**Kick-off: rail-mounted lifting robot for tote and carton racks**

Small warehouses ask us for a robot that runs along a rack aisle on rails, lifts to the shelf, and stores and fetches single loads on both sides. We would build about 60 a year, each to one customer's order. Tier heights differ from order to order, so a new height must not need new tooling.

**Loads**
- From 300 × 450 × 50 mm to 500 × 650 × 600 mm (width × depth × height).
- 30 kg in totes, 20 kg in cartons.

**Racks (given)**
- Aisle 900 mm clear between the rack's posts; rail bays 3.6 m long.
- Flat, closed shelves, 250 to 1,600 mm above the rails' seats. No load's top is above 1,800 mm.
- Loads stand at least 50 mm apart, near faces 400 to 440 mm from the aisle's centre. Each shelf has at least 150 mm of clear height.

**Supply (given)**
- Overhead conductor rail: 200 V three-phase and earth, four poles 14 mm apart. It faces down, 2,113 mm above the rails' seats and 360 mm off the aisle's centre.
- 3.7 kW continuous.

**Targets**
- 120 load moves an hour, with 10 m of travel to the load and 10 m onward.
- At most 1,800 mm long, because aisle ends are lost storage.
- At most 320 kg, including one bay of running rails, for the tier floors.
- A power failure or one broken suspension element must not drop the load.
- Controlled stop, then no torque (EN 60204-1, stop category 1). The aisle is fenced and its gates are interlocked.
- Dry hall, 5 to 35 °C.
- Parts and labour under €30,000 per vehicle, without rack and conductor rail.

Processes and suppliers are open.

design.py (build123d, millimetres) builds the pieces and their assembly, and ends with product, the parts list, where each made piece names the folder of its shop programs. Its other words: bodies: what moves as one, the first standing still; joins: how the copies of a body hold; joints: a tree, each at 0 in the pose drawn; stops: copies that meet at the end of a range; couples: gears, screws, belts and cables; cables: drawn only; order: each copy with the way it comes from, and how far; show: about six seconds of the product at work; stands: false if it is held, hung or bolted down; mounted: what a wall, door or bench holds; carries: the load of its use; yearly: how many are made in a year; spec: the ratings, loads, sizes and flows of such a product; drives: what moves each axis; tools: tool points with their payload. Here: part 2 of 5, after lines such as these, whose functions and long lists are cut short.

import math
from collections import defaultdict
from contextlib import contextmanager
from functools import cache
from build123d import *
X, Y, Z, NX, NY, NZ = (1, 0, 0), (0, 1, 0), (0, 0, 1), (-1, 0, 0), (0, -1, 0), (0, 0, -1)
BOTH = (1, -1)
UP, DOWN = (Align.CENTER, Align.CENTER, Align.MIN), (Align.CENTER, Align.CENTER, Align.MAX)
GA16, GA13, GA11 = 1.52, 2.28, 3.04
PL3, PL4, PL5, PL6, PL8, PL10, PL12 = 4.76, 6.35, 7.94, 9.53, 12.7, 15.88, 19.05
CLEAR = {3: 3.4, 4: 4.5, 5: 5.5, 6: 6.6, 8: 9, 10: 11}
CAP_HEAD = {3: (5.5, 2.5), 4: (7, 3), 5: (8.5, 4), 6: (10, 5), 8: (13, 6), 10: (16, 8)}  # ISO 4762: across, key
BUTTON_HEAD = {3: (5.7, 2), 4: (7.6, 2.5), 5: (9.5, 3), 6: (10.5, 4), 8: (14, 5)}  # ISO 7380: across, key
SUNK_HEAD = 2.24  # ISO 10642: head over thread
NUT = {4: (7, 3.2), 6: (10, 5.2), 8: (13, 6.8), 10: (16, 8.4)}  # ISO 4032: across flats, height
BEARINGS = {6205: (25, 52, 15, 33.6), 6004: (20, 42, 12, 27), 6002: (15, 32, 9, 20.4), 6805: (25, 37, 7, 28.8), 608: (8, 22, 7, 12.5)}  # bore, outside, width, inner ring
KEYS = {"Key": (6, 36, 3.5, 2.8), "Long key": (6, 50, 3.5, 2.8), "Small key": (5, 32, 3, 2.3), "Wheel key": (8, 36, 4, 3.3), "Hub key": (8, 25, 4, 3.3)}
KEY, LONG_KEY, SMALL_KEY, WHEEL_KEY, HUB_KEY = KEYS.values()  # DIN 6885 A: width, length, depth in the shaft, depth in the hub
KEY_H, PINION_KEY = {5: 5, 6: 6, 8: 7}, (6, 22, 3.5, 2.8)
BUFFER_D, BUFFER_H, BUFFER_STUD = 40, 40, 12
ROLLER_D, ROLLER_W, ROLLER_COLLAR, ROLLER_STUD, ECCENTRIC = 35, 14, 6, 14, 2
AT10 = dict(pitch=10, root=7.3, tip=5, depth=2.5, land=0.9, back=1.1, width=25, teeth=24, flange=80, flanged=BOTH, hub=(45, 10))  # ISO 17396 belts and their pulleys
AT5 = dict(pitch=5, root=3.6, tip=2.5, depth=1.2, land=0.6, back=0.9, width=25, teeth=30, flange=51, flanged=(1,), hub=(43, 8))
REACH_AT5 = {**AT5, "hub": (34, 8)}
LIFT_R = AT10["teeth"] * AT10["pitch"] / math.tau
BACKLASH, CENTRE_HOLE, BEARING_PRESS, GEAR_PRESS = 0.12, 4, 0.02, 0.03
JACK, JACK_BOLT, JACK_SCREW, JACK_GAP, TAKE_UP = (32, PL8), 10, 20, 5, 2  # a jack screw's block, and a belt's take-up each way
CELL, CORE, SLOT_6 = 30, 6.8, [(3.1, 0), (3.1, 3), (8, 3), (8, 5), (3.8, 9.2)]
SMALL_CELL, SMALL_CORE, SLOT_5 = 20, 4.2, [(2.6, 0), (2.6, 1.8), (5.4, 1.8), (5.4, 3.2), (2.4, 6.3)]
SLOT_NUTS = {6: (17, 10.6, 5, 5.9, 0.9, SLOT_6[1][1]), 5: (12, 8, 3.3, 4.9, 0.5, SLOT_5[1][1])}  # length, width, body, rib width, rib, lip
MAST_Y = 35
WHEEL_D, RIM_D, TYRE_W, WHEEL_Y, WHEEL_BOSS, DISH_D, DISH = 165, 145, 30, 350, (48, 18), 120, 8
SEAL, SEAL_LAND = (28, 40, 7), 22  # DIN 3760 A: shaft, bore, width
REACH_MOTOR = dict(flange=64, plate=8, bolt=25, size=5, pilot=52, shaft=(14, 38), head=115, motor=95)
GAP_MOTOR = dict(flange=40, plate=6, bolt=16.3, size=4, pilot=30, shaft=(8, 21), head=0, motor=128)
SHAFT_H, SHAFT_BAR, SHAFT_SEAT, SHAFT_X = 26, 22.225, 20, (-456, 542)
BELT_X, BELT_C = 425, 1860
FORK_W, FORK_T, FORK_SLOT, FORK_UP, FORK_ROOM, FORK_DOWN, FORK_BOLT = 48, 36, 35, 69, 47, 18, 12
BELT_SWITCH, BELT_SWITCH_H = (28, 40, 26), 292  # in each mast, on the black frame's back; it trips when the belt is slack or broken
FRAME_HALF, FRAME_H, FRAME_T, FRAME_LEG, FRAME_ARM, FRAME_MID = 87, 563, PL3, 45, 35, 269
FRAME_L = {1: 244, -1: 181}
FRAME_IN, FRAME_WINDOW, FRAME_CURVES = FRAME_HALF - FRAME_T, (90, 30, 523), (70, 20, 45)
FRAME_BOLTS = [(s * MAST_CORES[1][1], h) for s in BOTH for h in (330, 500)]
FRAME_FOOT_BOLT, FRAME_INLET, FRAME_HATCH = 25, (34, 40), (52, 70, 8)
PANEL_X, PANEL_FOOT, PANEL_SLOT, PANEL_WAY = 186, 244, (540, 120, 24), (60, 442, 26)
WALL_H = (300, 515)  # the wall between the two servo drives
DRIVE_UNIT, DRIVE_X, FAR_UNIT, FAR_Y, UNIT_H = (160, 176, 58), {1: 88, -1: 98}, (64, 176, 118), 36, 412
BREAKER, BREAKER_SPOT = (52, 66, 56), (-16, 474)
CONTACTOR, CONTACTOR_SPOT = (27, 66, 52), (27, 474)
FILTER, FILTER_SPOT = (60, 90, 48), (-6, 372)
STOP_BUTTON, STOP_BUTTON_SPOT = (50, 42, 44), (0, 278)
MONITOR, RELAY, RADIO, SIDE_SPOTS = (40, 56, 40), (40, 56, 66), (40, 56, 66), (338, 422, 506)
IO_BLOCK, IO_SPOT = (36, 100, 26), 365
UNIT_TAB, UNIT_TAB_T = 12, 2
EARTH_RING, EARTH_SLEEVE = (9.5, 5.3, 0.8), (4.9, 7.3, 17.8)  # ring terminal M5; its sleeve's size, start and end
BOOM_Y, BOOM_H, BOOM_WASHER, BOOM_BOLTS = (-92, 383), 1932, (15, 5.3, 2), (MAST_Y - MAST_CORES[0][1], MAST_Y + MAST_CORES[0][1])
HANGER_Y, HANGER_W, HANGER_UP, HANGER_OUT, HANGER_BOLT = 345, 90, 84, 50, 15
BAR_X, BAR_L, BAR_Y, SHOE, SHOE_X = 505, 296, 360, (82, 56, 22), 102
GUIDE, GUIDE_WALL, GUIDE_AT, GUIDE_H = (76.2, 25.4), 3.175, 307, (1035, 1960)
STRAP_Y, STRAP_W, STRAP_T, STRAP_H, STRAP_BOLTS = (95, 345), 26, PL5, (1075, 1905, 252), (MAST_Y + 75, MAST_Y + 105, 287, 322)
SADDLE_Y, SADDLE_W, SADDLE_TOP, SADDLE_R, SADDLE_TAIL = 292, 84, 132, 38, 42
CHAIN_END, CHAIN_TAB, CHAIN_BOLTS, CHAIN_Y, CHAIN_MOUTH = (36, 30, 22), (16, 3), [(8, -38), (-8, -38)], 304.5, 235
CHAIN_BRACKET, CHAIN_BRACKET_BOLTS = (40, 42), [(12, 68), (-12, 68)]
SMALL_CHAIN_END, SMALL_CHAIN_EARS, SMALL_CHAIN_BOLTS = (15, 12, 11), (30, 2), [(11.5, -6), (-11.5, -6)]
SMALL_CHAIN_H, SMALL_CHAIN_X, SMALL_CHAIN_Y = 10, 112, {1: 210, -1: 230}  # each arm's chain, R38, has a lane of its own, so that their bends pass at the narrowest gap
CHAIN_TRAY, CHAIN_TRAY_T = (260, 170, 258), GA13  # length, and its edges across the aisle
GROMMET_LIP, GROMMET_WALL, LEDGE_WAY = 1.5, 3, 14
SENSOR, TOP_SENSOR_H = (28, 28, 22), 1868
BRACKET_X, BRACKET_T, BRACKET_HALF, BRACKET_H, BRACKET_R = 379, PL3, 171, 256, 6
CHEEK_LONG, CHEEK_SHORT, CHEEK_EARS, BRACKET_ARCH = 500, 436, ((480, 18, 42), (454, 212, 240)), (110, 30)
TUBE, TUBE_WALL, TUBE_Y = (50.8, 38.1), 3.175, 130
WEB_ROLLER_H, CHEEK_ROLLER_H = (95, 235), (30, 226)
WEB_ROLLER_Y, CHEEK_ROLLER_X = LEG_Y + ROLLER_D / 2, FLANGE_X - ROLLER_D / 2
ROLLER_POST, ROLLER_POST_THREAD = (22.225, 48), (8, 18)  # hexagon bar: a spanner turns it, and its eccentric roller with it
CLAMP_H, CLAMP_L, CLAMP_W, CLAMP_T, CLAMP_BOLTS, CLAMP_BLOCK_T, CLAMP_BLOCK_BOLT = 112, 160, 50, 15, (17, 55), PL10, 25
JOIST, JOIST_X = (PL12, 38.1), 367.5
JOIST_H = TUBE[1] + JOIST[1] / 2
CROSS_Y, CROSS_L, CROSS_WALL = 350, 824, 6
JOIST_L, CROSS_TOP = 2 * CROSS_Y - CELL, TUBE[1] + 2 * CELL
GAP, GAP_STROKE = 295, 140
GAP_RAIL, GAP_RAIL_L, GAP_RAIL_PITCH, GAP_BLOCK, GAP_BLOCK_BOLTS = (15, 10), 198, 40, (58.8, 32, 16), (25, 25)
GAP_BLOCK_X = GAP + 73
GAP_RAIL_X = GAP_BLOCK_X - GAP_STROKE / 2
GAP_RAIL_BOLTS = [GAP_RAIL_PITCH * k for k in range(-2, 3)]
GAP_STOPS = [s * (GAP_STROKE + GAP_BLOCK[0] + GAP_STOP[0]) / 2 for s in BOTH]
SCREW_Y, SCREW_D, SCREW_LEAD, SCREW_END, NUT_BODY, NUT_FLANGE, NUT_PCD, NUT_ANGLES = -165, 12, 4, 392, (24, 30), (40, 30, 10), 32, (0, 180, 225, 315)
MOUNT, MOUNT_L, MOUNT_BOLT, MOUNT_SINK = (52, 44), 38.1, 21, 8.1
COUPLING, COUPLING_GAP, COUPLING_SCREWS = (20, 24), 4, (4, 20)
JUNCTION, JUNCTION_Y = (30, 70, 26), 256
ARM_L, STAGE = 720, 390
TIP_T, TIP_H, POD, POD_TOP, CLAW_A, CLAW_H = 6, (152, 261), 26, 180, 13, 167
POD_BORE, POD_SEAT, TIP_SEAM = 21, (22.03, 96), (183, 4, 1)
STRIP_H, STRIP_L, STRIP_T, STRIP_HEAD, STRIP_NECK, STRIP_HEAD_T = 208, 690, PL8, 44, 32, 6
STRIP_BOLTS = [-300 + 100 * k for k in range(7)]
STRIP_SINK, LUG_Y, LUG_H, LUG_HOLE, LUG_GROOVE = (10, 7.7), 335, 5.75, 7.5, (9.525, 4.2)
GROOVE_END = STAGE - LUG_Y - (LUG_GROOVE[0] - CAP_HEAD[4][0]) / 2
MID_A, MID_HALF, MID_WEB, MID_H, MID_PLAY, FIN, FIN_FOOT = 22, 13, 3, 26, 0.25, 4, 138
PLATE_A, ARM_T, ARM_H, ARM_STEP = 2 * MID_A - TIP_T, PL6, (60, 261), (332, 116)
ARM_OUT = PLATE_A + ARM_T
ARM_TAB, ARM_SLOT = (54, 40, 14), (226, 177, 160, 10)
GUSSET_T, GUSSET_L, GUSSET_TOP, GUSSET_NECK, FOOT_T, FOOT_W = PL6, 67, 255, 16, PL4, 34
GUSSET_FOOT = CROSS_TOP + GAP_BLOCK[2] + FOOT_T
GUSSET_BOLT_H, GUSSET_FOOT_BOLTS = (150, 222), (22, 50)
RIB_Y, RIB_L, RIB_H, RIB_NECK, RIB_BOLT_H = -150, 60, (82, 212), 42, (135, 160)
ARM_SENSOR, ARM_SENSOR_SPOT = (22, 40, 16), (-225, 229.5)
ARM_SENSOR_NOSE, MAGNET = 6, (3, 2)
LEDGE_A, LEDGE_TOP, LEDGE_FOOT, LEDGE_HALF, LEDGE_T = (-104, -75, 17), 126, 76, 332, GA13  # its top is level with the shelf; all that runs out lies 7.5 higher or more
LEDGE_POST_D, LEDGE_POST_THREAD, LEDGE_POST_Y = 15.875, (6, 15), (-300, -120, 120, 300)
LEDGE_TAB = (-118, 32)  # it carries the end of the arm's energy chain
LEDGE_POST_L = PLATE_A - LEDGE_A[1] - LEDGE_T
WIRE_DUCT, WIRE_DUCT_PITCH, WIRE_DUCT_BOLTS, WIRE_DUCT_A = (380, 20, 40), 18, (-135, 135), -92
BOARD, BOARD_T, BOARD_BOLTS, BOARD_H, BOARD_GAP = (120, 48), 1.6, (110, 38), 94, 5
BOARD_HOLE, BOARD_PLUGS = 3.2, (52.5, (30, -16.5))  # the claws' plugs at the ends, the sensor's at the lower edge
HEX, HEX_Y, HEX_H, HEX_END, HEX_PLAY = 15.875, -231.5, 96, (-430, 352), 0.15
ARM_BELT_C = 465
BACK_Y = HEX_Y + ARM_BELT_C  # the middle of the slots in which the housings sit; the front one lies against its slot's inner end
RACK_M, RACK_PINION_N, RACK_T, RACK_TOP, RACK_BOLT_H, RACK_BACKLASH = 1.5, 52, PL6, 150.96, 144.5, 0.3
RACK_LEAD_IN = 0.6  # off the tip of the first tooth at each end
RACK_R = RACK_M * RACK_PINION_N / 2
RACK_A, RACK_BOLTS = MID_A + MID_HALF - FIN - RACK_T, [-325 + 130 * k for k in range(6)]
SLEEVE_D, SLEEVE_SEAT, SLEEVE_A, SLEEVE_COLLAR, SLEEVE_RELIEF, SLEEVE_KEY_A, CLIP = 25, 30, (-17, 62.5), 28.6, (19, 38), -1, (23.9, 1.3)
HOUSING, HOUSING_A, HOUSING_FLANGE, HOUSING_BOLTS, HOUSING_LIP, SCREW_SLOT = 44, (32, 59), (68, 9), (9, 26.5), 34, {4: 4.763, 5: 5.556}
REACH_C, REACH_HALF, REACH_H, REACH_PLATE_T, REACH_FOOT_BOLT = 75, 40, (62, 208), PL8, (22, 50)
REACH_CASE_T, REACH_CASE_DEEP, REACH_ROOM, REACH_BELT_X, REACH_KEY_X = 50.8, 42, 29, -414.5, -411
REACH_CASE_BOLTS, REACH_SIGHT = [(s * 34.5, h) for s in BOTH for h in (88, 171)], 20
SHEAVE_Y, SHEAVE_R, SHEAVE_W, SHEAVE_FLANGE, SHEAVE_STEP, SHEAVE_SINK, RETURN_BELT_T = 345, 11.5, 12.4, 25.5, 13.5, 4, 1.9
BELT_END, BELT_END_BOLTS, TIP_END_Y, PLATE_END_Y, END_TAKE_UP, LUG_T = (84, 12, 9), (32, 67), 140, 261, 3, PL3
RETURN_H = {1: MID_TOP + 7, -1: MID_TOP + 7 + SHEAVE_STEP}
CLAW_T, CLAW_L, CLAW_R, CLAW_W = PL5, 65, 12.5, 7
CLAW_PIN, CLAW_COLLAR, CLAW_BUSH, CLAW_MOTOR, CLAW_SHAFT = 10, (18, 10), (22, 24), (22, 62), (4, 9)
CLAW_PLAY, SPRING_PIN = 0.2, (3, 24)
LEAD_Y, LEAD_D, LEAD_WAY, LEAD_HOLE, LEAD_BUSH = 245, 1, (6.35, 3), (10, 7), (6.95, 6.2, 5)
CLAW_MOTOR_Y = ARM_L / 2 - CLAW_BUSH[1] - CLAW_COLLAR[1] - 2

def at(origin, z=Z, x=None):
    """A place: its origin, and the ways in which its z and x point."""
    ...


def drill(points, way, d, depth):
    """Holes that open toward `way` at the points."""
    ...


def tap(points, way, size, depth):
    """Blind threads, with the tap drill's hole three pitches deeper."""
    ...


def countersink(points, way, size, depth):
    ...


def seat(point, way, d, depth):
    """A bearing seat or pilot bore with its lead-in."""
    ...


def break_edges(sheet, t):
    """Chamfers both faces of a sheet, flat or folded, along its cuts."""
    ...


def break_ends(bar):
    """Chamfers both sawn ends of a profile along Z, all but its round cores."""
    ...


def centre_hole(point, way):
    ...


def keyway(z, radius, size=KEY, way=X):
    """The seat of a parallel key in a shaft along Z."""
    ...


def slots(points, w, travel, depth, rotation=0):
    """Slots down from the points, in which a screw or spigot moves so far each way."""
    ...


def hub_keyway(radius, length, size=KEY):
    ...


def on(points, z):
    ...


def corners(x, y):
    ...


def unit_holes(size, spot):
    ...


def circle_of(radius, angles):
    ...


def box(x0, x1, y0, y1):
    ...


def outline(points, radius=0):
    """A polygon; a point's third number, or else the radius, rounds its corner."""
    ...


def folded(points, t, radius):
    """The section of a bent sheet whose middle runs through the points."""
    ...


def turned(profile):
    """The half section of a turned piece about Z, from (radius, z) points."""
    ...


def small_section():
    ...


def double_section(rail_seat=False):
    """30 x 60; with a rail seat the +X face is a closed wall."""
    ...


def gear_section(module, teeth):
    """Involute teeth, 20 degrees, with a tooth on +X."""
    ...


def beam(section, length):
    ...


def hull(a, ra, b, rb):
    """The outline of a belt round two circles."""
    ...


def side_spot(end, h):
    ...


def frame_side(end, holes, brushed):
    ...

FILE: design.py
@cache
def make_near_frame_side(brushed=True):
    return frame_side(1, [p for h in SIDE_SPOTS for p in unit_holes(RELAY, side_spot(1, h))], brushed)


@cache
def make_far_frame_side(brushed=True):
    return frame_side(-1, unit_holes(IO_BLOCK, side_spot(-1, IO_SPOT)), brushed)


def frame_top(end):
    with BuildPart() as top:
        extrude(outline(box(0, FRAME_L[end], -FRAME_HALF, FRAME_HALF)), amount=FRAME_T)
        if end < 0:  # for the carriage's cables
            drill([(FRAME_INLET[0], 0, FRAME_T)], Z, FRAME_INLET[1], FRAME_T)
        else:  # for the mains
            x, w, r = FRAME_HATCH
            extrude(outline(box(x - w / 2, x + w / 2, -w / 2, w / 2), r), amount=FRAME_T, mode=Mode.SUBTRACT)
    return top.part


@cache
def make_near_frame_top():
    return frame_top(1)


@cache
def make_far_frame_top():
    return frame_top(-1)


@cache
def make_frame_end(brushed=True):
    w, low, high = FRAME_WINDOW
    with BuildPart() as end:
        with BuildSketch():
            add(outline(box(-FRAME_IN, FRAME_IN, 0, FRAME_H - FRAME_T)))
            add(outline(box(-w / 2, w / 2, low, high), 6), mode=Mode.SUBTRACT)
        extrude(amount=FRAME_T)
        if brushed:
            break_edges(end, FRAME_T)
    return end.part


FAR_SPOTS = [(s * FAR_Y, UNIT_H) for s in BOTH]
BELT_SWITCH_HOLES = [(v, BELT_SWITCH_H) for _, v in unit_holes(BELT_SWITCH, (0, 0))]


@cache
def make_frame_back():
    with BuildPart() as back:
        extrude(outline(box(-FRAME_IN, FRAME_IN, FRAME_MID, FRAME_H - FRAME_T)), amount=FRAME_T)
        drill(on(FRAME_BOLTS, FRAME_T), Z, CLEAR[6], FRAME_T)
        drill(on([p for spot in FAR_SPOTS for p in unit_holes(FAR_UNIT, spot)] + BELT_SWITCH_HOLES, FRAME_T), Z, 4, FRAME_T)
    return back.part


@cache
def make_drive_wall():
    """It carries a servo drive on each face, with its plugs toward the frame's open side."""
    with BuildPart() as wall:
        extrude(outline(box(FRAME_T, PANEL_X, *WALL_H)), amount=FRAME_T)
        drill(on([p for x in DRIVE_X.values() for p in unit_holes(DRIVE_UNIT, (x, UNIT_H))], FRAME_T), Z, 4, FRAME_T)
    return wall.part


@cache
def make_frame_foot():
    with BuildPart() as foot:
        Box(FRAME_LEG - FRAME_T, 2 * FRAME_IN, PL6, align=UP)
        drill([(0, s * FRAME_FOOT_BOLT, PL6) for s in BOTH], Z, 8, PL6)
        drill([(0, 0, PL6)], Z, 5, PL6)  # the earth screw; its seat and the underside stay free of paint
    return foot.part


PANEL_UNITS = {"Breaker": (BREAKER, BREAKER_SPOT), "Contactor": (CONTACTOR, CONTACTOR_SPOT), "Line filter": (FILTER, FILTER_SPOT), "Stop button": (STOP_BUTTON, STOP_BUTTON_SPOT)}


@cache
def make_switch_panel(brushed=True):
    with BuildPart() as panel:
        with BuildSketch():
            add(outline(box(-FRAME_IN, FRAME_IN, PANEL_FOOT, FRAME_H - FRAME_T)))
            with Locations((0, PANEL_SLOT[0])):  # for the mains
                SlotOverall(*PANEL_SLOT[1:], mode=Mode.SUBTRACT)
        extrude(amount=FRAME_T)
        if brushed:
            break_edges(panel, FRAME_T)
        drill(on([p for unit in PANEL_UNITS.values() for p in unit_holes(*unit)], FRAME_T), Z, 4, FRAME_T)
        drill([(*PANEL_WAY[:2], FRAME_T)], Z, PANEL_WAY[2], FRAME_T)  # for the stop circuit
    return panel.part


BOOM_MID = sum(BOOM_Y) / 2


@cache
def make_collector_boom():
    with BuildPart() as boom:
        extrude(small_section(), amount=(BOOM_Y[1] - BOOM_Y[0]) / 2, both=True)
        break_ends(boom)
        drill([(SMALL_CELL / 2, 0, BOOM_MID - y) for y in BOOM_BOLTS], X, CLEAR[5], SMALL_CELL)
    return boom.part


HANGER_LOW = [(-GA11, s * 2 * HANGER_BOLT - 4, 0) for s in BOTH]
HANGER_HIGH = [(-HANGER_OUT + 16, BAR_Y - HANGER_Y + s * HANGER_BOLT, HANGER_UP - GA11) for s in BOTH]


@cache
def make_collector_hanger():
    t = GA11
    with BuildPart() as hanger:
        extrude(Plane.XZ * folded([(-t / 2, -SMALL_CELL / 2), (-t / 2, HANGER_UP - t / 2), (-HANGER_OUT, HANGER_UP - t / 2)], t, t), amount=HANGER_W / 2, both=True)
        drill(HANGER_LOW, NX, CLEAR[4], t)
        drill(HANGER_HIGH, NZ, CLEAR[6], t)
    return hanger.part


@cache
def make_collector_bar():
    return beam(double_section(), BAR_L)


@cache
def make_guide_strap():
    with BuildPart() as strap:
        extrude(outline(box(*STRAP_Y, -STRAP_W / 2, STRAP_W / 2), 3), amount=STRAP_T)
        drill([(y, 0, STRAP_T) for y in STRAP_BOLTS[:2]], Z, CLEAR[6], STRAP_T)
        drill([(y, 0, STRAP_T) for y in STRAP_BOLTS[2:]], Z, 6, STRAP_T)
        drill([(CHAIN_Y + u, 0, STRAP_T) for u, _ in CHAIN_BOLTS], Z, 4, STRAP_T)
    return strap.part


GUIDE_HOLES = [(y - GUIDE_AT, GUIDE_WALL, h - GUIDE_H[0]) for y in STRAP_BOLTS[2:] for h in STRAP_H[:2]]


@cache
def make_cable_guide():
    (w, d), t = GUIDE, GUIDE_WALL
    with BuildPart() as guide:
        extrude(outline([(-w / 2, 0), (w / 2, 0), (w / 2, d), (w / 2 - t, d), (w / 2 - t, t), (-w / 2 + t, t), (-w / 2 + t, d), (-w / 2, d)]), amount=GUIDE_H[1] - GUIDE_H[0])
        break_ends(guide)
        drill(GUIDE_HOLES, Y, CLEAR[6], t)
    return guide.part


SADDLE_HOLES = [(GA13, y - SADDLE_Y, 0) for y in STRAP_BOLTS[2:]]


@cache
def make_cable_saddle():
    t, foot = GA13, -STRAP_W / 2 - SADDLE_R - GA13
    with BuildPart() as saddle:
        extrude(Plane.XZ * folded([(t / 2, SADDLE_TOP), (t / 2, foot), (-SADDLE_R - SADDLE_TAIL, foot)], t, SADDLE_R), amount=SADDLE_W / 2, both=True)
        drill(SADDLE_HOLES, X, CLEAR[6], t)
    return saddle.part


# ---------------------------------------------------------------- Carriage

WEB_ROLLERS = [(BRACKET_X + BRACKET_T, s * WEB_ROLLER_Y, h) for s in BOTH for h in WEB_ROLLER_H]
CLAMP_BLOCK_Y = -LIFT_R - AT10["back"] - CLAMP_BLOCK_T / 2
CLAMP_BLOCK_HOLES = [(BRACKET_X, CLAMP_BLOCK_Y, CLAMP_H + s * CLAMP_BLOCK_BOLT) for s in BOTH]


@cache
def make_near_bracket(brushed=True):
    t, web, cheek = BRACKET_T, BRACKET_X + BRACKET_T / 2, BRACKET_HALF - BRACKET_T / 2
    with BuildPart() as bracket:
        extrude(folded([(CHEEK_LONG, -cheek), (web, -cheek), (web, cheek), (CHEEK_SHORT, cheek)], t, BRACKET_R), amount=BRACKET_H)
        for tip, low, high in CHEEK_EARS:  # they carry the rollers of the short cheek
            extrude(Plane.XZ.offset(-BRACKET_HALF) * outline([(CHEEK_SHORT, low), (tip, low, 5), (tip, high, 5), (CHEEK_SHORT, high)]), amount=t)
        w, h = BRACKET_ARCH
        extrude(Plane.YZ.offset(BRACKET_X) * outline([(-w / 2, 0), (w / 2, 0), (w / 2, h, 6), (-w / 2, h, 6)]), amount=t, mode=Mode.SUBTRACT)
        if brushed:
            break_edges(bracket, t)
        drill(WEB_ROLLERS, X, CLEAR[8], t)
        drill(CLAMP_BLOCK_HOLES, NX, CLEAR[8], t)
        for s in BOTH:
            drill([(CHEEK_ROLLER_X, s * BRACKET_HALF, h) for h in CHEEK_ROLLER_H], (0, s, 0), CLEAR[8], t)
    return bracket.part


@cache
def make_far_bracket(brushed=True):
    with BuildPart() as bracket:
        add(mirror(make_near_bracket(brushed), about=Plane.YZ, mode=Mode.PRIVATE))
    return bracket.part


@cache
def make_carriage_tube():
    (w, h), t = TUBE, TUBE_WALL
    with BuildPart() as tube:
        with BuildSketch():
            RectangleRounded(w, h, 1.5 * t)
            RectangleRounded(w - 2 * t, h - 2 * t, 0.5 * t, mode=Mode.SUBTRACT)
        extrude(amount=BRACKET_X, both=True)
        drill([(0, h / 2, s * JOIST_X) for s in BOTH], Y, CLEAR[6], t)
        drill([(w / 2, 0, v) for _, v in unit_holes(SENSOR, (0, 0))], X, 4, t)
    return tube.part


@cache
def make_chain_tray():
    """It is lapped under the back tube, and carries the fixed ends and the lower runs of the arms' energy chains."""
    (length, front, back), t = CHAIN_TRAY, CHAIN_TRAY_T
    with BuildPart() as tray:
        extrude(outline(box(-length / 2, length / 2, front, back), 4), amount=t)
        drill([(s * (SMALL_CHAIN_X - v), y + u, t) for s, y in SMALL_CHAIN_Y.items() for u, v in SMALL_CHAIN_BOLTS], Z, 3, t)
    return tray.part


@cache
def make_roller_post():
    flats, length = ROLLER_POST
    with BuildPart() as bar:
        with BuildSketch():
            RegularPolygon(flats / 2, 6, major_radius=False)
        extrude(amount=length)
        tap([(0, 0, 0)], NZ, *ROLLER_POST_THREAD)
        tap([(0, 0, length)], Z, *ROLLER_POST_THREAD)
    return bar.part


CLAMP_HOLES = corners(*CLAMP_BOLTS)


@cache
def make_clamp_block():
    back, t = BRACKET_X + BRACKET_T - BELT_X, CLAMP_BLOCK_T
    with BuildPart() as block:
        extrude(outline(box(back, CLAMP_W / 2 + 2, -CLAMP_L / 2, CLAMP_L / 2), 2), amount=t)
        drill(on(CLAMP_HOLES, t), Z, 8, t)
        tap([(back, s * CLAMP_BLOCK_BOLT, t / 2) for s in BOTH], NX, 8, 18)
    return block.part


JOIST_BOLT_H = TUBE[1] + CELL / 2 - JOIST_H


def joist(end):
    """A bar across the carriage, with the gap screw's bearing in its top face, which looks inward."""
    t, h = JOIST
    with BuildPart() as bar:
        Box(JOIST_L, h, t, align=UP)
        seat((-end * SCREW_Y, 0, t), Z, BEARINGS[608][1] - BEARING_PRESS, BEARINGS[608][2])
        drill([(-end * SCREW_Y, 0, t)], Z, BEARINGS[608][1] - 4, t)
        drill([(-end * (MAST_Y + s * TUBE_Y), h / 2, t / 2) for s in BOTH], Y, CLEAR[6], h)
        for s in BOTH:
            tap([(s * JOIST_L / 2, JOIST_BOLT_H, t / 2)], (s, 0, 0), 8, 22)
    return bar.part


@cache
def make_near_joist():
    return joist(1)


@cache
def make_far_joist():
    t = JOIST[0]
    with BuildPart() as bar:
        add(joist(-1))
        drill([(SCREW_Y + s * MOUNT_BOLT, 0, t) for s in BOTH], Z, 4, t)
        tap([(JUNCTION_Y + v, 0, 0) for _, v in unit_holes(JUNCTION, (0, 0))], NZ, 4, 8)
        drill([(HEX_Y + s * REACH_FOOT_BOLT[0], REACH_FOOT_BOLT[1] - JOIST_H, t) for s in BOTH], Z, 6, t)
        tap([(CHAIN_Y + u, h - JOIST_H, t) for u, h in CHAIN_BRACKET_BOLTS], Z, 5, 10)
    return bar.part


@cache
def make_chain_bracket():
    w, low = CHAIN_BRACKET
    with BuildPart() as bracket:
        extrude(outline(box(-w / 2, w / 2, low, CHAIN_MOUTH), 3), amount=GA11)
        drill(on(CHAIN_BRACKET_BOLTS, GA11), Z, CLEAR[5], GA11)
        drill([(u, CHAIN_MOUTH + v, GA11) for u, v in CHAIN_BOLTS], Z, 4, GA11)
    return bracket.part


@cache
def make_cross_beam():
    with BuildPart() as bar:
        extrude(double_section(rail_seat=True), amount=CROSS_L / 2, both=True)
        break_ends(bar)
        drill([(CELL, 0, s * GAP_RAIL_X + z) for s in BOTH for z in GAP_RAIL_BOLTS], X, 3, CROSS_WALL)
        drill([(CELL, 0, s * GAP_RAIL_X + z) for s in BOTH for z in GAP_STOPS], X, 4, CROSS_WALL)
        drill([(-CELL / 2, CELL / 2, s * JOIST_X) for s in BOTH], Y, CLEAR[8], CELL)
    return bar.part


GAP_MOTOR_HOLES = [(s * GAP_MOTOR["bolt"], s * GAP_MOTOR["bolt"]) for s in BOTH]


@cache
def make_gap_motor_mount():
    with BuildPart() as mount:
        extrude(outline(box(-MOUNT[0] / 2, MOUNT[0] / 2, -MOUNT[1] / 2, MOUNT[1] / 2), 3), amount=MOUNT_L)
        seat((0, 0, MOUNT_L), Z, GAP_MOTOR["pilot"] + 0.04, MOUNT_L)
        tap(on(GAP_MOTOR_HOLES, MOUNT_L), Z, 4, 10)
        with Locations(*[(s * MOUNT_BOLT, 0, MOUNT_L) for s in BOTH]):
            CounterBoreHole(CLEAR[4] / 2, 3.8, MOUNT_SINK)
        drill([(0, -MOUNT[1] / 2, COUPLING_GAP + COUPLING_SCREWS[1])], NY, 7, MOUNT[1] / 2)  # for the coupling's key
    return mount.part


# ---------------------------------------------------------------- Reach drive

REACH_FACE = -JOIST_X - JOIST[0] / 2
HEX_STEP = REACH_FACE - REACH_PLATE_T
JACK_HOLES, JACK_OFF = [(s * JACK_BOLT, 0) for s in BOTH], JACK_GAP + JACK[1] / 2


@cache
def make_jack_block():
    """Its screw pushes along +Y, and tightens a belt."""
    length, w = JACK
    with BuildPart() as block:
        Box(length, w, w, align=UP)
        drill(on(JACK_HOLES, w), Z, CLEAR[4], w)
        drill([(0, w / 2, w / 2)], Y, 5, w)
    return block.part


@cache
def make_hexagon_shaft():
    with BuildPart() as shaft:
        with BuildSketch(Plane.XY.offset(REACH_FACE)):
            RegularPolygon(HEX / 2, 6, major_radius=False)
        extrude(amount=HEX_END[1] - REACH_FACE)
        seat_r, end_r = BEARINGS[6002][0] / 2, REACH_MOTOR["shaft"][0] / 2
        revolve(turned([(0, HEX_END[0]), (end_r - 0.5, HEX_END[0]), (end_r, HEX_END[0] + 0.5), (end_r, HEX_STEP - 0.5), (seat_r, HEX_STEP), (seat_r, REACH_FACE), (0, REACH_FACE)]))
        keyway(REACH_KEY_X, end_r, SMALL_KEY)
        centre_hole((0, 0, HEX_END[0]), NZ)
    return shaft.part


@cache
def make_reach_plate():
    t = REACH_PLATE_T
    with BuildPart() as plate:
        extrude(outline(box(-REACH_HALF, REACH_HALF, TUBE[1], REACH_H[1]), 5), amount=t)
        seat((0, HEX_H, t), Z, BEARINGS[6002][1] - BEARING_PRESS, BEARINGS[6002][2])
        drill([(0, HEX_H, t)], Z, BEARINGS[6002][1] - 4, t)
        drill([(s * REACH_FOOT_BOLT[0], REACH_FOOT_BOLT[1], t) for s in BOTH], Z, CLEAR[6], t)
        slots(on(REACH_CASE_BOLTS, t), SCREW_SLOT[5], TAKE_UP, t, 90)  # the case slides up, with its motor
        drill([(u, REACH_H[0] - JACK_OFF, t) for u, _ in JACK_HOLES], Z, 4, t)
    return plate.part


@cache
def make_reach_case():
    t, motor = REACH_CASE_T, HEX_H + REACH_C
    with BuildPart() as case:
        extrude(outline(box(-REACH_HALF, REACH_HALF, *REACH_H), 5), amount=t)
        extrude(Plane.XY.offset(t) * hull((0, HEX_H), REACH_ROOM, (0, motor), REACH_ROOM), amount=REACH_CASE_DEEP, dir=NZ, mode=Mode.SUBTRACT)
        drill([(0, motor, t)], Z, REACH_MOTOR["pilot"] + 0.04, t)
        tap(on(REACH_CASE_BOLTS, t), Z, 5, 12)
        drill([(REACH_HALF, HEX_H + REACH_C / 2, t / 2)], X, REACH_SIGHT, REACH_HALF - REACH_ROOM)  # to guide the belt and gauge its tension
        tap([(x, motor + y, 0) for x, y in corners(REACH_MOTOR["bolt"], REACH_MOTOR["bolt"])], NZ, 5, 9)
    return case.part


CLIP_A = HOUSING_A[1]


@cache
def make_rack_pinion():
    """Runs in the arm's bearings, slides on the hexagon shaft, and carries the belt pulley, whose key lies over a flat of the hexagon."""
    (start, end), r, big = SLEEVE_A, SLEEVE_D / 2, SLEEVE_SEAT / 2
    with BuildPart() as pinion:
        revolve(turned([(0, start), (big - 0.5, start), (big, start + 0.5), (big, RACK_A), (SLEEVE_COLLAR / 2, RACK_A), (SLEEVE_COLLAR / 2, HOUSING_A[0]), (r, HOUSING_A[0]), (r, CLIP_A),
                        (CLIP[0] / 2, CLIP_A), (CLIP[0] / 2, CLIP_A + CLIP[1]), (r, CLIP_A + CLIP[1]), (r, end - 0.5), (r - 0.5, end), (0, end)]))
        extrude(Plane.XY.offset(RACK_A) * gear_section(RACK_M, RACK_PINION_N), amount=RACK_T, dir=Z)
        with BuildSketch(Plane.XY.offset(start)):
            RegularPolygon((HEX + HEX_PLAY) / 2, 6, major_radius=False)
        extrude(amount=end - start, mode=Mode.SUBTRACT)
        drill([(0, 0, end)], Z, *SLEEVE_RELIEF)
        keyway(SLEEVE_KEY_A, big, HUB_KEY, Y)
    return pinion.part


HOUSING_HOLES = corners(*HOUSING_BOLTS)
HOUSING_FACE, JACK_Y = ARM_OUT + HOUSING_FLANGE[1], BACK_Y - HOUSING_FLANGE[0] / 2 - JACK_OFF


@cache
def make_pinion_housing():
    """A bearing goes in at each end, against the lip between them."""
    (start, end), r, flange = HOUSING_A, HOUSING / 2, HOUSING_FLANGE[0] / 2
    with BuildPart() as housing:
        revolve(turned([(HOUSING_LIP / 2, start), (r - 0.5, start), (r, start + 0.5), (r, ARM_OUT), (flange, ARM_OUT), (flange, HOUSING_FACE), (r, HOUSING_FACE), (r, end), (HOUSING_LIP / 2, end)]))
        for z, way in zip(HOUSING_A, (NZ, Z)):
            seat((0, 0, z), way, BEARINGS[6805][1] - BEARING_PRESS, BEARINGS[6805][2])
        slots(on(HOUSING_HOLES, HOUSING_FACE), SCREW_SLOT[4], TAKE_UP, HOUSING_FLANGE[1])
    return housing.part


# ---------------------------------------------------------------- Arms

NUT_HOLES = circle_of(NUT_PCD / 2, NUT_ANGLES)
ARM_SENSOR_HOLES = [(ARM_SENSOR_SPOT[0] + s * (ARM_SENSOR[1] + UNIT_TAB) / 2, ARM_SENSOR_SPOT[1]) for s in BOTH]
BOARD_HOLES = corners(BOARD_BOLTS[0] / 2, BOARD_BOLTS[1] / 2)
LUGS = [(-s * LUG_Y, s * LUG_H) for s in BOTH]
TIP_END_HOLES, PLATE_END_HOLES = ([(-s * (y + u), RETURN_H[s]) for s in BOTH for u in BELT_END_BOLTS] for y in (TIP_END_Y, PLATE_END_Y))


def mirrored(points):
    return [(s * y, h) for y, h in points for s in BOTH]


@cache
def make_arm_plate(brushed=True):
    """The fixed stage. It is symmetric but for the holes of the return belts and stop screws, so that both arms share it; z = 0 is the face toward the load."""
    (low, top), (step_y, step_h), (tab_w, tab_h, notch), y, t = ARM_H, ARM_STEP, ARM_TAB, -SCREW_Y, ARM_T
    half = [(y - tab_w / 2, low), (y - tab_w / 2, tab_h), (y - notch / 2, tab_h, 1), (y - notch / 2, JOIST_H + 8, 5), (y + notch / 2, JOIST_H + 8, 5), (y + notch / 2, tab_h, 1), (y + tab_w / 2, tab_h),
            (y + tab_w / 2, low - 4), (step_y, low - 4), (step_y, step_h), (ARM_L / 2, step_h), (ARM_L / 2, top)]
    with BuildPart() as plate:
        with BuildSketch():
            add(outline(half + [(-p[0], *p[1:]) for p in half[::-1]], 4))
            with Locations(*mirrored([ARM_SLOT[:2]])):
                SlotOverall(*ARM_SLOT[2:], mode=Mode.SUBTRACT)
        extrude(amount=t)
        if brushed:
            break_edges(plate, t)
        slots(on(mirrored([(BACK_Y, HEX_H)]), t), HOUSING + 0.04, TAKE_UP, t)
        slots(on(PLATE_END_HOLES, t), SCREW_SLOT[4], END_TAKE_UP, t)
        for s in BOTH:
            tap([(-s * ARM_L / 2, RETURN_H[s], t / 2)], (-s, 0, 0), 4, 10)
        drill(on(mirrored([(JACK_Y, HEX_H + v) for v, _ in JACK_HOLES]), t), Z, 4, t)
        drill(on(mirrored([(BACK_Y + u, HEX_H + v) for u, v in HOUSING_HOLES] + [(SCREW_Y + u, JOIST_H + v) for u, v in NUT_HOLES] + ARM_SENSOR_HOLES), t), Z, 4, t)
        drill(on([(y, STRIP_H) for y in STRIP_BOLTS], t), Z, 5, t)
        drill(on([(u, BOARD_H + v) for u, v in BOARD_HOLES], t), Z, 3, t)
        drill(on([(y, HEX_H) for y in LEDGE_POST_Y] + mirrored([ARM_SENSOR_SPOT]), t), Z, CLEAR[6], t)
        drill(on([(-u, STRIP_H + v) for u, v in LUGS], t), Z, LUG_HOLE, t)  # the stop screws go in here
        countersink(on(mirrored([(CROSS_Y, h) for h in GUSSET_BOLT_H] + [(RIB_Y, h) for h in RIB_BOLT_H]), 0), NZ, 5, t)
    return plate.part


TENSION_HOLES = [(ARM_T / 2, 0), (-BELT_END[2] / 2, 0)]


@cache
def make_tension_lug():
    """It stands in from the arm plate's end; its inner screw draws a return belt's end block toward it."""
    _, h, t = BELT_END
    with BuildPart() as lug:
        extrude(outline(box(-t, ARM_T, -h / 2, h / 2), 1.5), amount=LUG_T)
        drill(on(TENSION_HOLES, LUG_T), Z, CLEAR[4], LUG_T)
    return lug.part


@cache
def make_gusset():
    h, t = GUSSET_TOP - GUSSET_FOOT, GUSSET_T
    with BuildPart() as gusset:
        extrude(outline([(0, 0), (GUSSET_L, 0), (GUSSET_L, 16, 2), (GUSSET_NECK, 34, 30), (GUSSET_NECK, h, 3), (0, h)]), amount=t)
        tap([(0, z - GUSSET_FOOT, t / 2) for z in GUSSET_BOLT_H], NX, 5, 10)
        tap([(x, 0, t / 2) for x in GUSSET_FOOT_BOLTS], NY, 5, 11)
    return gusset.part


FOOT_HOLES = [(GAP_BLOCK_X - GAP - ARM_OUT + x, y) for x, y in corners(GAP_BLOCK_BOLTS[0] / 2, GAP_BLOCK_BOLTS[1] / 2)]


@cache
def make_gusset_foot():
    with BuildPart() as foot:
        extrude(outline(box(0, GUSSET_L, -FOOT_W / 2, FOOT_W / 2), 2), amount=FOOT_T)
        drill(on(FOOT_HOLES, FOOT_T), Z, CLEAR[3], FOOT_T)
        countersink([(x, 0, 0) for x in GUSSET_FOOT_BOLTS], NZ, 5, FOOT_T)
    return foot.part


@cache
def make_arm_rib():
    (low, top), t = RIB_H, GUSSET_T
    with BuildPart() as rib:
        extrude(outline([(0, low), (RIB_L, low, 2), (RIB_L, low + 8, 2), (RIB_NECK, low + 28, 25), (RIB_NECK, top, 3), (0, top)]), amount=t)
        tap([(0, h, t / 2) for h in RIB_BOLT_H], NX, 5, 12)
    return rib.part

@cache
def make_slide_strip():
    """A T-section that runs in the middle stage. Each groove's end stops the stroke one way."""
    head, neck, t, (w, deep) = STRIP_HEAD / 2, STRIP_NECK / 2, STRIP_T, LUG_GROOVE
    with BuildPart() as strip:
        half = [(neck, 0), (neck, t - STRIP_HEAD_T), (head, t - STRIP_HEAD_T), (head, t)]
        extrude(Plane.YZ * outline(half + [(-y, z) for y, z in half[::-1]]), amount=STRIP_L / 2, both=True)
        with BuildSketch(Plane.XY.offset(t)):
            for s in BOTH:
                with Locations((s * (GROOVE_END - STRIP_L / 2) / 2, s * LUG_H)):
                    SlotCenterToCenter(GROOVE_END + STRIP_L / 2, w)
        extrude(amount=-deep, mode=Mode.SUBTRACT)
        drill(on(LUGS, t), Z, LUG_HOLE, t)
        with Locations(*[(s * LEAD_Y, 0, 0) for s in BOTH]):  # for the claws' leads
            Box(LEAD_WAY[0], STRIP_HEAD, LEAD_WAY[1], align=UP, mode=Mode.SUBTRACT)
        with Locations(*[(x, 0, t) for x in STRIP_BOLTS]):
            CounterBoreHole(CLEAR[5] / 2, STRIP_SINK[0] / 2, STRIP_SINK[1])
    return strip.part


def middle_section():
    room, lip, mouth = STRIP_HEAD / 2 + MID_PLAY, MID_A - TIP_T - STRIP_T + STRIP_HEAD_T + MID_PLAY, STRIP_NECK / 2 + 1
    with BuildSketch(mode=Mode.PRIVATE) as section:
        add(outline([(-MID_HALF, -MID_H), (MID_HALF - FIN, -MID_H), (MID_HALF - FIN, FIN_FOOT - STRIP_H), (MID_HALF, FIN_FOOT - STRIP_H), (MID_HALF, MID_H), (-MID_HALF, MID_H)], 1))
        for s in BOTH:
            add(outline(box(s * MID_WEB, s * lip, -room, room)), mode=Mode.SUBTRACT)
            add(outline(box(s * lip, s * MID_HALF, -mouth, mouth)), mode=Mode.SUBTRACT)
    return section.sketch


@cache
def make_middle_stage():
    with BuildPart() as stage:
        extrude(middle_section(), amount=ARM_L / 2, both=True)
        break_ends(stage)
        drill([(MID_WEB, v, u) for u, v in corners(LUG_Y, LUG_H)], X, 4, 2 * MID_WEB)
        countersink([(MID_HALF, RACK_BOLT_H - STRIP_H, z) for z in RACK_BOLTS], X, 4, FIN)
        tap([(0, MID_H, s * SHEAVE_Y) for s in BOTH], Y, 4, 9)
        drill([(MID_HALF, h - STRIP_H, y) for y, h in mirrored([ARM_SENSOR_SPOT])], X, MAGNET[0] + 0.1, MAGNET[1] + 0.1)
    return stage.part


RACK_PITCH = math.pi * RACK_M
RACK_GAPS = [RACK_PITCH * k for k in range(-76, 77)]


def pinion_turn(y):
    """How far a pinion at y is turned so that its teeth fall into the rack's gaps."""
    return 90 + math.degrees(math.remainder(y, RACK_PITCH) / RACK_R)


HEX_TURN = pinion_turn(HEX_Y) - 90


def timed(y, front):
    """The turn of a back pinion. 52 teeth against the pulley's 30 make a vernier, which brings it within 0.16 of the rack's pitch."""
    turns = [pinion_turn(y) + k * 360 / RACK_PINION_N for k in range(RACK_PINION_N // 2)]
    return min(turns, key=lambda turn: abs(math.remainder(turn - front, 360 / AT5["teeth"])))


@cache
def make_rack():
    """The pitch line is y = 0. A gap lies at the middle and at each end, so that a whole tooth, eased at its tip, meets the next pinion."""
    m, slope = RACK_M, math.tan(math.radians(20))
    width = lambda y: RACK_PITCH / 4 + RACK_BACKLASH / 2 - y * slope
    teeth = [(x + s * width(y), y) for x in RACK_GAPS for s, y in ((-1, -m), (-1, 1.25 * m), (1, 1.25 * m), (1, -m))]
    top, end = RACK_TOP - HEX_H - RACK_R, RACK_GAPS[-1]
    with BuildPart() as rack:
        extrude(outline([(-end, top), (-end, 1.25 * m), *teeth[2:-2], (end, 1.25 * m), (end, top)]), amount=RACK_T)
        with Locations(*[(s * (end - RACK_PITCH / 2), RACK_LEAD_IN - m, 0) for s in BOTH]):
            Box(RACK_PITCH, m, RACK_T, align=(Align.CENTER, Align.MAX, Align.MIN), mode=Mode.SUBTRACT)
        drill([(x, RACK_BOLT_H - HEX_H - RACK_R, RACK_T) for x in RACK_BOLTS], Z, 4, RACK_T)
    return rack.part


def tip_section():
    with BuildSketch(mode=Mode.PRIVATE) as section:
        add(outline([(0, TIP_H[0]), (POD, TIP_H[0]), (POD, POD_TOP), (TIP_T, POD_TOP, 0.5), (TIP_T, TIP_H[1]), (0, TIP_H[1])], 1.5))
        h, w, deep = TIP_SEAM
        add(outline(box(0, deep, h - w / 2, h + w / 2)), mode=Mode.SUBTRACT)
        with Locations((CLAW_A, CLAW_H)):
            Circle(POD_BORE / 2, mode=Mode.SUBTRACT)
    return section.sketch


BUSH_SCREW_Y, MOTOR_SCREW_Y = ARM_L / 2 - CLAW_BUSH[1] / 2, CLAW_MOTOR_Y - 12


@cache
def make_tip_stage():
    floor = CLAW_H - TIP_H[0]
    with BuildPart() as stage:
        extrude(tip_section(), amount=ARM_L / 2, both=True)
        break_ends(stage)
        for s in BOTH:  # one reamed seat holds a claw's motor and its bush in line
            drill([(CLAW_A, CLAW_H, s * ARM_L / 2)], (0, 0, s), *POD_SEAT)
        drill([(TIP_T, STRIP_H, z) for z in STRIP_BOLTS], X, 5, TIP_T)
        countersink([(0, h, -y) for y, h in TIP_END_HOLES], NX, 4, TIP_T)
        drill([(TIP_T, STRIP_H + v, -u) for u, v in LUGS], X, LUG_HOLE, TIP_T)  # the stop screws go in here
        countersink([(CLAW_A, TIP_H[0], s * BUSH_SCREW_Y) for s in BOTH], NY, 4, floor)
        drill([(CLAW_A, TIP_H[0], s * MOTOR_SCREW_Y) for s in BOTH], NY, 4, floor)
        drill([(LEAD_HOLE[0], POD_TOP, s * LEAD_Y) for s in BOTH], Y, LEAD_HOLE[1], POD_TOP - CLAW_H)  # for the claws' leads
    return stage.part


@cache
def make_claw():
    """The finger lies along +X and clear of the axis, so that it folds into the tip's plane."""
    with BuildPart() as claw:
        with BuildSketch():
            Circle(CLAW_R)
            add(outline([(0, -CLAW_R), (CLAW_L, -CLAW_R, 2), (CLAW_L, CLAW_W - CLAW_R, 2), (0, CLAW_W - CLAW_R)]))
        extrude(amount=CLAW_T)
        drill([(0, 0, CLAW_T)], Z, CLAW_PIN, CLAW_T)
        drill([(-CLAW_R, 0, CLAW_T / 2)], NX, SPRING_PIN[0], 2 * CLAW_R)
    return claw.part


CLAW_PIN_L = CLAW_BUSH[1] + 2 * CLAW_PLAY + CLAW_T


@cache
def make_claw_pin():
    r, (d, h) = CLAW_PIN / 2 - 0.01, CLAW_COLLAR
    with BuildPart() as pin:
        revolve(turned([(0, -h), (d / 2, -h), (d / 2, 0), (r, 0), (r, CLAW_PIN_L - 0.5), (r - 0.5, CLAW_PIN_L), (0, CLAW_PIN_L)]))
        drill([(0, 0, -h)], NZ, CLAW_SHAFT[0] + 0.1, h - 1)
        drill([(d / 2, 0, -h + 4)], X, 3, d / 2)
        drill([(r, 0, CLAW_PIN_L - CLAW_T / 2)], X, SPRING_PIN[0], 2 * r)
    return pin.part


@cache
def make_claw_bush():
    d, length = CLAW_BUSH
    with BuildPart() as bush:
        Cylinder(d / 2, length, align=UP)
        chamfer(bush.edges().filter_by(GeomType.CIRCLE).sort_by(Axis.Z)[-1], 0.5)
        Hole(CLAW_PIN / 2 + 0.015)
        drill([(d / 2, 0, length / 2)], X, 4, d / 2)
    return bush.part


LEDGE_HOLES = [(LEDGE_A[1], y, HEX_H) for y in LEDGE_POST_Y]
LEDGE_CHAIN_A, LEDGE_TAB_Y = LEDGE_TAB[0] + 1, [s * y for s, y in SMALL_CHAIN_Y.items()]  # a tab for each arm, so that both share the ledge
WIRE_DUCT_HOLES = [(WIRE_DUCT_A, y, LEDGE_FOOT + LEDGE_T) for y in WIRE_DUCT_BOLTS]


@cache
def make_ledge(brushed=True):
    """The load slides on the top flange; the lower one is the wiring duct's tray."""
    (tray, web, back), t = LEDGE_A, LEDGE_T
    with BuildPart() as ledge:
        extrude(Plane.XZ * folded([(tray, LEDGE_FOOT + t / 2), (web + t / 2, LEDGE_FOOT + t / 2), (web + t / 2, LEDGE_TOP - t / 2), (back, LEDGE_TOP - t / 2)], t, 2.5), amount=LEDGE_HALF, both=True)
        tip, w = LEDGE_TAB
        for y in LEDGE_TAB_Y:
            extrude(Plane.XY.offset(LEDGE_FOOT) * outline([(tray, y - w / 2), (tray, y + w / 2), (tip, y + w / 2, 2), (tip, y - w / 2, 2)]), amount=t)
        if brushed:
            break_edges(ledge, t)
        drill([(LEDGE_CHAIN_A - v, y + u, LEDGE_FOOT + t) for y in LEDGE_TAB_Y for u, v in SMALL_CHAIN_BOLTS], Z, 3, t)
        drill(LEDGE_HOLES, NX, CLEAR[6], t)
        drill([(web, y, HEX_H + 2) for y in (HEX_Y, -HEX_Y)], NX, 24, t)
        drill([(web, 0, BOARD_H)], NX, LEDGE_WAY, t)  # for the leads
        drill(WIRE_DUCT_HOLES, Z, CLEAR[4], t)
    return ledge.part


@cache
def make_ledge_post():
    with BuildPart() as bar:
        Cylinder(LEDGE_POST_D / 2, LEDGE_POST_L, align=UP)
        chamfer(bar.edges().filter_by(GeomType.CIRCLE), 0.5)
        tap([(0, 0, 0)], NZ, *LEDGE_POST_THREAD)
        tap([(0, 0, LEDGE_POST_L)], Z, *LEDGE_POST_THREAD)
    return bar.part


@cache
def make_arm_board():
    with BuildPart() as board:
        Box(*BOARD, BOARD_T, align=UP)
        drill(on(BOARD_HOLES, BOARD_T), Z, BOARD_HOLE, BOARD_T)
    return board.part


# ---------------------------------------------------------------- Bought parts

def socket(z, key, depth):
    with BuildSketch(Plane.XY.offset(z)) as hexagon:
        RegularPolygon(key / 2, 6, major_radius=False)
    extrude(hexagon.sketch, amount=-depth, mode=Mode.SUBTRACT)


@cache
def make_screw(kind, d, length):
    r, c = d / 2, 0.1 * d
    with BuildPart() as screw:
        if kind == "Cap":
            (head, key), top = CAP_HEAD[d], d
            crown = [(r, 0), (head / 2, 0), (head / 2, d - c), (head / 2 - c, d)]
        elif kind == "Button":
            (head, key), top = BUTTON_HEAD[d], 0.55 * d
            crown = [(r, 0), (head / 2, 0), (head / 2, 0.15 * top), (0.38 * head, 0.7 * top), (0.24 * head, top)]
        elif kind == "Sunk":
            head, key, top = SUNK_HEAD * d, BUTTON_HEAD[d][1], 0
            crown = [(r, r - head / 2), (head / 2, 0)]
        else:
            key, top, crown = r, 0, [(r, 0)]
        revolve(turned([(0, -length), (r - c, -length), (r, c - length), *crown, (0, top)]))
        socket(top, key, 0.4 * d)
    return screw.part


@cache
def make_nut(d, size=None):
    flats, height = size or NUT[d]
    with BuildPart() as nut:
        with BuildSketch():
            RegularPolygon(flats / 2, 6, major_radius=False)
            Circle(d / 2, mode=Mode.SUBTRACT)
        extrude(amount=height)
    return nut.part


@cache
def make_slot_nut(slot, d):
    length, w, h, rib_w, rib, _ = SLOT_NUTS[slot]
    half = [(rib_w / 2, rib), (rib_w / 2, 0), (w / 2, 0), (w / 2, -0.6 * h), (w / 3, -h)]
    with BuildPart() as nut:
        extrude(Plane.YZ * outline(half + [(-y, z) for y, z in half[::-1]]), amount=length / 2, both=True)
        Hole(d / 2)
    return nut.part


@cache
def make_ring(outside, bore, length):
    with BuildPart() as ring:
        Cylinder(outside / 2, length, align=UP)
        Hole(bore / 2)
    return ring.part


def bearing_ring(seat_d, race_d, width):
    """Its edges toward the seat are broken, so that it clears a shoulder's fillet."""
    r, edge = seat_d / 2, seat_d / 2 + math.copysign(0.4, race_d - seat_d)
    with BuildPart() as ring:
        revolve(turned([(race_d / 2, 0), (edge, 0), (r, 0.4), (r, width - 0.4), (edge, width), (race_d / 2, width)]))
    return ring.part


@cache
def make_inner_ring(number):
    bore, _, width, ring = BEARINGS[number]
    return bearing_ring(bore, ring, width)


@cache
def make_outer_ring(number):
    _, outside, width, ring = BEARINGS[number]
    return bearing_ring(outside, ring + 0.6, width)


def key_shape(width, length):
    with BuildPart(mode=Mode.PRIVATE) as key:
        with BuildSketch():
            SlotOverall(length, width)
        extrude(amount=KEY_H[width])
    return key.part


@cache
def make_key(name):
    return key_shape(*KEYS[name][:2])


@cache
def make_dowel(d, length):
    with BuildPart() as pin:
        Cylinder(d / 2, length, align=UP)
        chamfer(pin.edges().filter_by(GeomType.CIRCLE), 0.1 * d)
    return pin.part


@cache
def make_shaft_seal():
    """Its open side, +Z, faces the grease."""
    r, out, w = SEAL[0] / 2, SEAL[1] / 2, SEAL[2]
    with BuildPart() as seal:
        revolve(turned([(r + 1.5, 0), (out, 0), (out, w), (out - 1.5, w), (out - 1.5, 1.5), (r + 2.5, 1.5), (r + 2.5, w - 1), (r + 1, w - 1), (r, w - 2), (r + 1.5, 2)]))
    return seal.part


NIPPLE_THREAD = 5.5


@cache
def make_grease_nipple():
    with BuildPart() as nipple:
        with BuildSketch():
            RegularPolygon(3.5, 6, major_radius=False, rotation=30)
        extrude(amount=3)
        revolve(turned([(0, -NIPPLE_THREAD), (3, -NIPPLE_THREAD), (3, 3), (2.45, 4.4), (2.45, 5.8), (3.25, 6.8), (3.25, 7.9), (1.6, 10.5), (0, 10.5)]))
        drill([(0, 0, -NIPPLE_THREAD)], NZ, 2.5, NIPPLE_THREAD + 3)
    return nipple.part


@cache
def make_magnet():
    with BuildPart() as magnet:
        Cylinder(MAGNET[0] / 2, MAGNET[1], align=UP)
    return magnet.part


@cache
def make_earth_terminal():
    """The wire leaves along +Y."""
    (ring, hole, t), (d, start, end) = EARTH_RING, EARTH_SLEEVE
    with BuildPart() as terminal:
        with BuildSketch():
            Circle(ring / 2)
            add(outline(box(-1.7, 1.7, 0, start + 1)))
            Circle(hole / 2, mode=Mode.SUBTRACT)
        extrude(amount=t)
        with Locations(at((0, start, d / 2 + 0.1), Y)):
            Cylinder(d / 2, end - start, align=UP)
    return terminal.part


@cache
def make_circlip():
    with BuildPart() as clip:
        with BuildSketch():
            with Locations((0.6, 0)):
                Circle(CLIP[0] / 2 + 2.4)
            Circle(CLIP[0] / 2, mode=Mode.SUBTRACT)
            with Locations((-CLIP[0] / 2, 0)):
                Rectangle(8, 3, mode=Mode.SUBTRACT)
        extrude(amount=1.2)
    return clip.part


@cache
def make_spring_pin():
    return make_ring(SPRING_PIN[0], 1.8, SPRING_PIN[1])


@cache
def make_belt_end():
    """The belt enters at x = 0 and is gripped between toothed halves; two contact screws inside reach its cords."""
    length, h, t = BELT_END
    with BuildPart() as block:
        extrude(outline(box(0, length, -h / 2, h / 2), 1), amount=t)
        with Locations((0, 0, t / 2)):
            Box(6, h - 1.6, RETURN_BELT_T + 0.3, mode=Mode.SUBTRACT)
        drill([(x, 0, 0) for x in BELT_END_BOLTS], NZ, 4, t - 1)
        drill([(length, 0, t / 2)], X, 4, 14)
    return block.part


@cache
def make_buffer():
    with BuildPart() as buffer:
        Cylinder(BUFFER_D / 2, BUFFER_H, align=UP)
        fillet(buffer.edges().filter_by(GeomType.CIRCLE).sort_by(Axis.Z)[-1], 3)
        Cylinder(4, BUFFER_STUD, align=DOWN)
    return buffer.part


@cache
def make_tyre():
    with BuildPart() as tyre:
        revolve(turned([(RIM_D / 2 + 0.04, 0), (WHEEL_D / 2, 0, 3), (WHEEL_D / 2, TYRE_W, 3), (RIM_D / 2 + 0.04, TYRE_W)]))
    return tyre.part


@cache
def make_roller_stud():
    """The roller's axis lies off the stud's along +X: turning the stud sets the roller to its track."""
    a, b = ROLLER_COLLAR - 0.05, ROLLER_COLLAR + ROLLER_W + 0.05
    with BuildPart() as stud:
        revolve(turned([(0, 0), (10, 0), (10, a), (7, a), (7, b), (10, b), (10, b + 2), (0, b + 2)]))
        socket(b + 2, 4, 4)
        with Locations((-ECCENTRIC, 0, 0)):
            Cylinder(4, ROLLER_STUD, align=DOWN)
    return stud.part


@cache
def make_roller():
    a, b = ROLLER_COLLAR, ROLLER_COLLAR + ROLLER_W
    with BuildPart() as roller:
        revolve(turned([(7.03, a), (ROLLER_D / 2, a, 1), (ROLLER_D / 2, b, 1), (7.03, b)]))
    return roller.part


def belt_point(s, h, r, c):
    """The point s along the pitch line, clockwise from the top of the first pulley, and h outside it."""
    lap = math.pi * r + c
    sign, s = (1, s) if s < lap else (-1, s - lap)
    turn = max(s - c, 0) / r
    x, y = min(s, c) + (r + h) * math.sin(turn), (r + h) * math.cos(turn)
    return (x, y) if sign > 0 else (c - x, -y)


def belt(form, c, turn=0):
    """Its teeth fit a first pulley that is turned by so many degrees."""
    p, r = form["pitch"], form["teeth"] * form["pitch"] / math.tau
    land, tip = -form["land"], -form["land"] - form["depth"]
    tooth = [(-form["root"] / 2, land), (-form["tip"] / 2, tip), (form["tip"] / 2, tip), (form["root"] / 2, land)]
    inside = [belt_point(((k + 0.5) * p + u - math.radians(turn) * r) % (2 * c + math.tau * r), h, r, c) for k in range(round(2 * c / p) + form["teeth"]) for u, h in tooth]
    with BuildPart() as loop:
        back = hull((0, 0), r + form["back"], (c, 0), r + form["back"]).outer_wire()
        extrude(Plane.XY.offset(-form["width"] / 2) * Face(back, [Wire.make_polygon(inside)]), amount=form["width"], dir=Z)
    return loop.part


@cache
def make_lift_belt():
    return belt(AT10, BELT_C)


@cache
def make_arm_belt():
    return belt(AT5, ARM_BELT_C, HEX_TURN)


@cache
def make_reach_belt():
    return belt(REACH_AT5, REACH_C, HEX_TURN)


def pulley_half(form):
    return form["width"] / 2 + 2.5


def toothed_wheel(form):
    n, r, half = form["teeth"], form["teeth"] * form["pitch"] / math.tau, pulley_half(form)
    rim, floor = r - form["land"] - 0.08, r - form["land"] - form["depth"] - 0.2
    groove = [(-form["root"] / 2 - 0.35, rim), (-form["tip"] / 2 - 0.25, floor), (form["tip"] / 2 + 0.25, floor), (form["root"] / 2 + 0.35, rim)]
    teeth = [circle_of(h, [90 + (k + 0.5) * 360 / n + math.degrees(u / r)])[0] for k in range(n) for u, h in groove]
    with BuildPart(mode=Mode.PRIVATE) as wheel:
        extrude(outline(teeth), amount=half, both=True)
        with Locations(*[(0, 0, s * (half - 0.75)) for s in form["flanged"]]):
            Cylinder(form["flange"] / 2, 1.5)
    return wheel.part


def pulley(form, bore, key):
    """The hub is toward +Z, with a set screw along +Y."""
    (hub, length), half = form["hub"], pulley_half(form)
    with BuildPart() as wheel:
        add(toothed_wheel(form))
        with Locations((0, 0, half)):
            Cylinder(hub / 2, length, align=UP)
        Hole(bore / 2 + 0.01)
        drill([(0, hub / 2, half + length / 2)], Y, 5, hub / 2)
        hub_keyway(bore / 2, half + length, key)
    return wheel.part


@cache
def make_lift_pulley():
    return pulley(AT10, SHAFT_SEAT, KEY)


@cache
def make_arm_pulley():
    return pulley(AT5, SLEEVE_SEAT, HUB_KEY)


@cache
def make_reach_pulley():
    return pulley(REACH_AT5, REACH_MOTOR["shaft"][0], SMALL_KEY)


@cache
def make_idler():
    with BuildPart() as wheel:
        add(toothed_wheel(AT10))
        Hole(10.03)
    return wheel.part


@cache
def make_idler_sleeve():
    a, b = pulley_half(AT10) + 0.05, FORK_SLOT / 2
    with BuildPart() as sleeve:
        revolve(turned([(5.05, -b), (13, -b), (13, -a), (10, -a), (10, a), (13, a), (13, b), (5.05, b)]))
    return sleeve.part


@cache
def make_belt_clamp():
    """Its face z = 0 lies on the lands of the belt."""
    root, tip, deep = AT10["root"] / 2 + 0.1, AT10["tip"] / 2 + 0.1, AT10["depth"] + 0.1
    grooves = [((k + 0.5) * AT10["pitch"] + u, h) for k in range(-8, 8) for u, h in ((-root, 0), (-tip, deep), (tip, deep), (root, 0))]
    with BuildPart() as clamp:
        extrude(Plane.YZ * outline([(-CLAMP_L / 2, CLAMP_T), (-CLAMP_L / 2, 0), *grooves, (CLAMP_L / 2, 0), (CLAMP_L / 2, CLAMP_T)]), amount=CLAMP_W / 2, both=True)
        drill(on(CLAMP_HOLES, CLAMP_T), Z, CLEAR[8], CLAMP_T)
    return clamp.part


def motor_bolts(motor):
    return corners(motor["bolt"], motor["bolt"])


def flanged_body(motor, top, length):
    """A square body whose corners are scalloped for the flange screws."""
    with BuildSketch(Plane.XY.offset(top)) as section:
        RectangleRounded(motor["flange"], motor["flange"], 3)
        with Locations(*corners(motor["flange"] / 2, motor["flange"] / 2)):
            RectangleRounded(*[motor["flange"] - 2 * motor["bolt"] + 2.3 * motor["size"]] * 2, motor["size"], mode=Mode.SUBTRACT)
    extrude(section.sketch, amount=-length)


def flange(motor):
    extrude(outline(box(*[s * motor["flange"] / 2 for s in (-1, 1, -1, 1)]), 3), amount=motor["plate"], dir=NZ)
    Cylinder(motor["pilot"] / 2, 2.5, align=UP)
    drill(on(motor_bolts(motor), 0), Z, CLEAR[motor["size"]], motor["plate"])


def gearhead(motor):
    with BuildPart() as head:
        flange(motor)
        flanged_body(motor, 0, motor["head"])
        with Locations((0, 0, -motor["head"] * 0.75)):  # the waist between gear and adapter
            Box(motor["flange"], motor["flange"], motor["head"] / 5, mode=Mode.SUBTRACT)
            Cylinder(motor["flange"] * 0.42, motor["head"] / 5)
        drill([(0, 0, 2.5)], Z, motor["shaft"][0] + 0.1, 22.6)
    return head.part
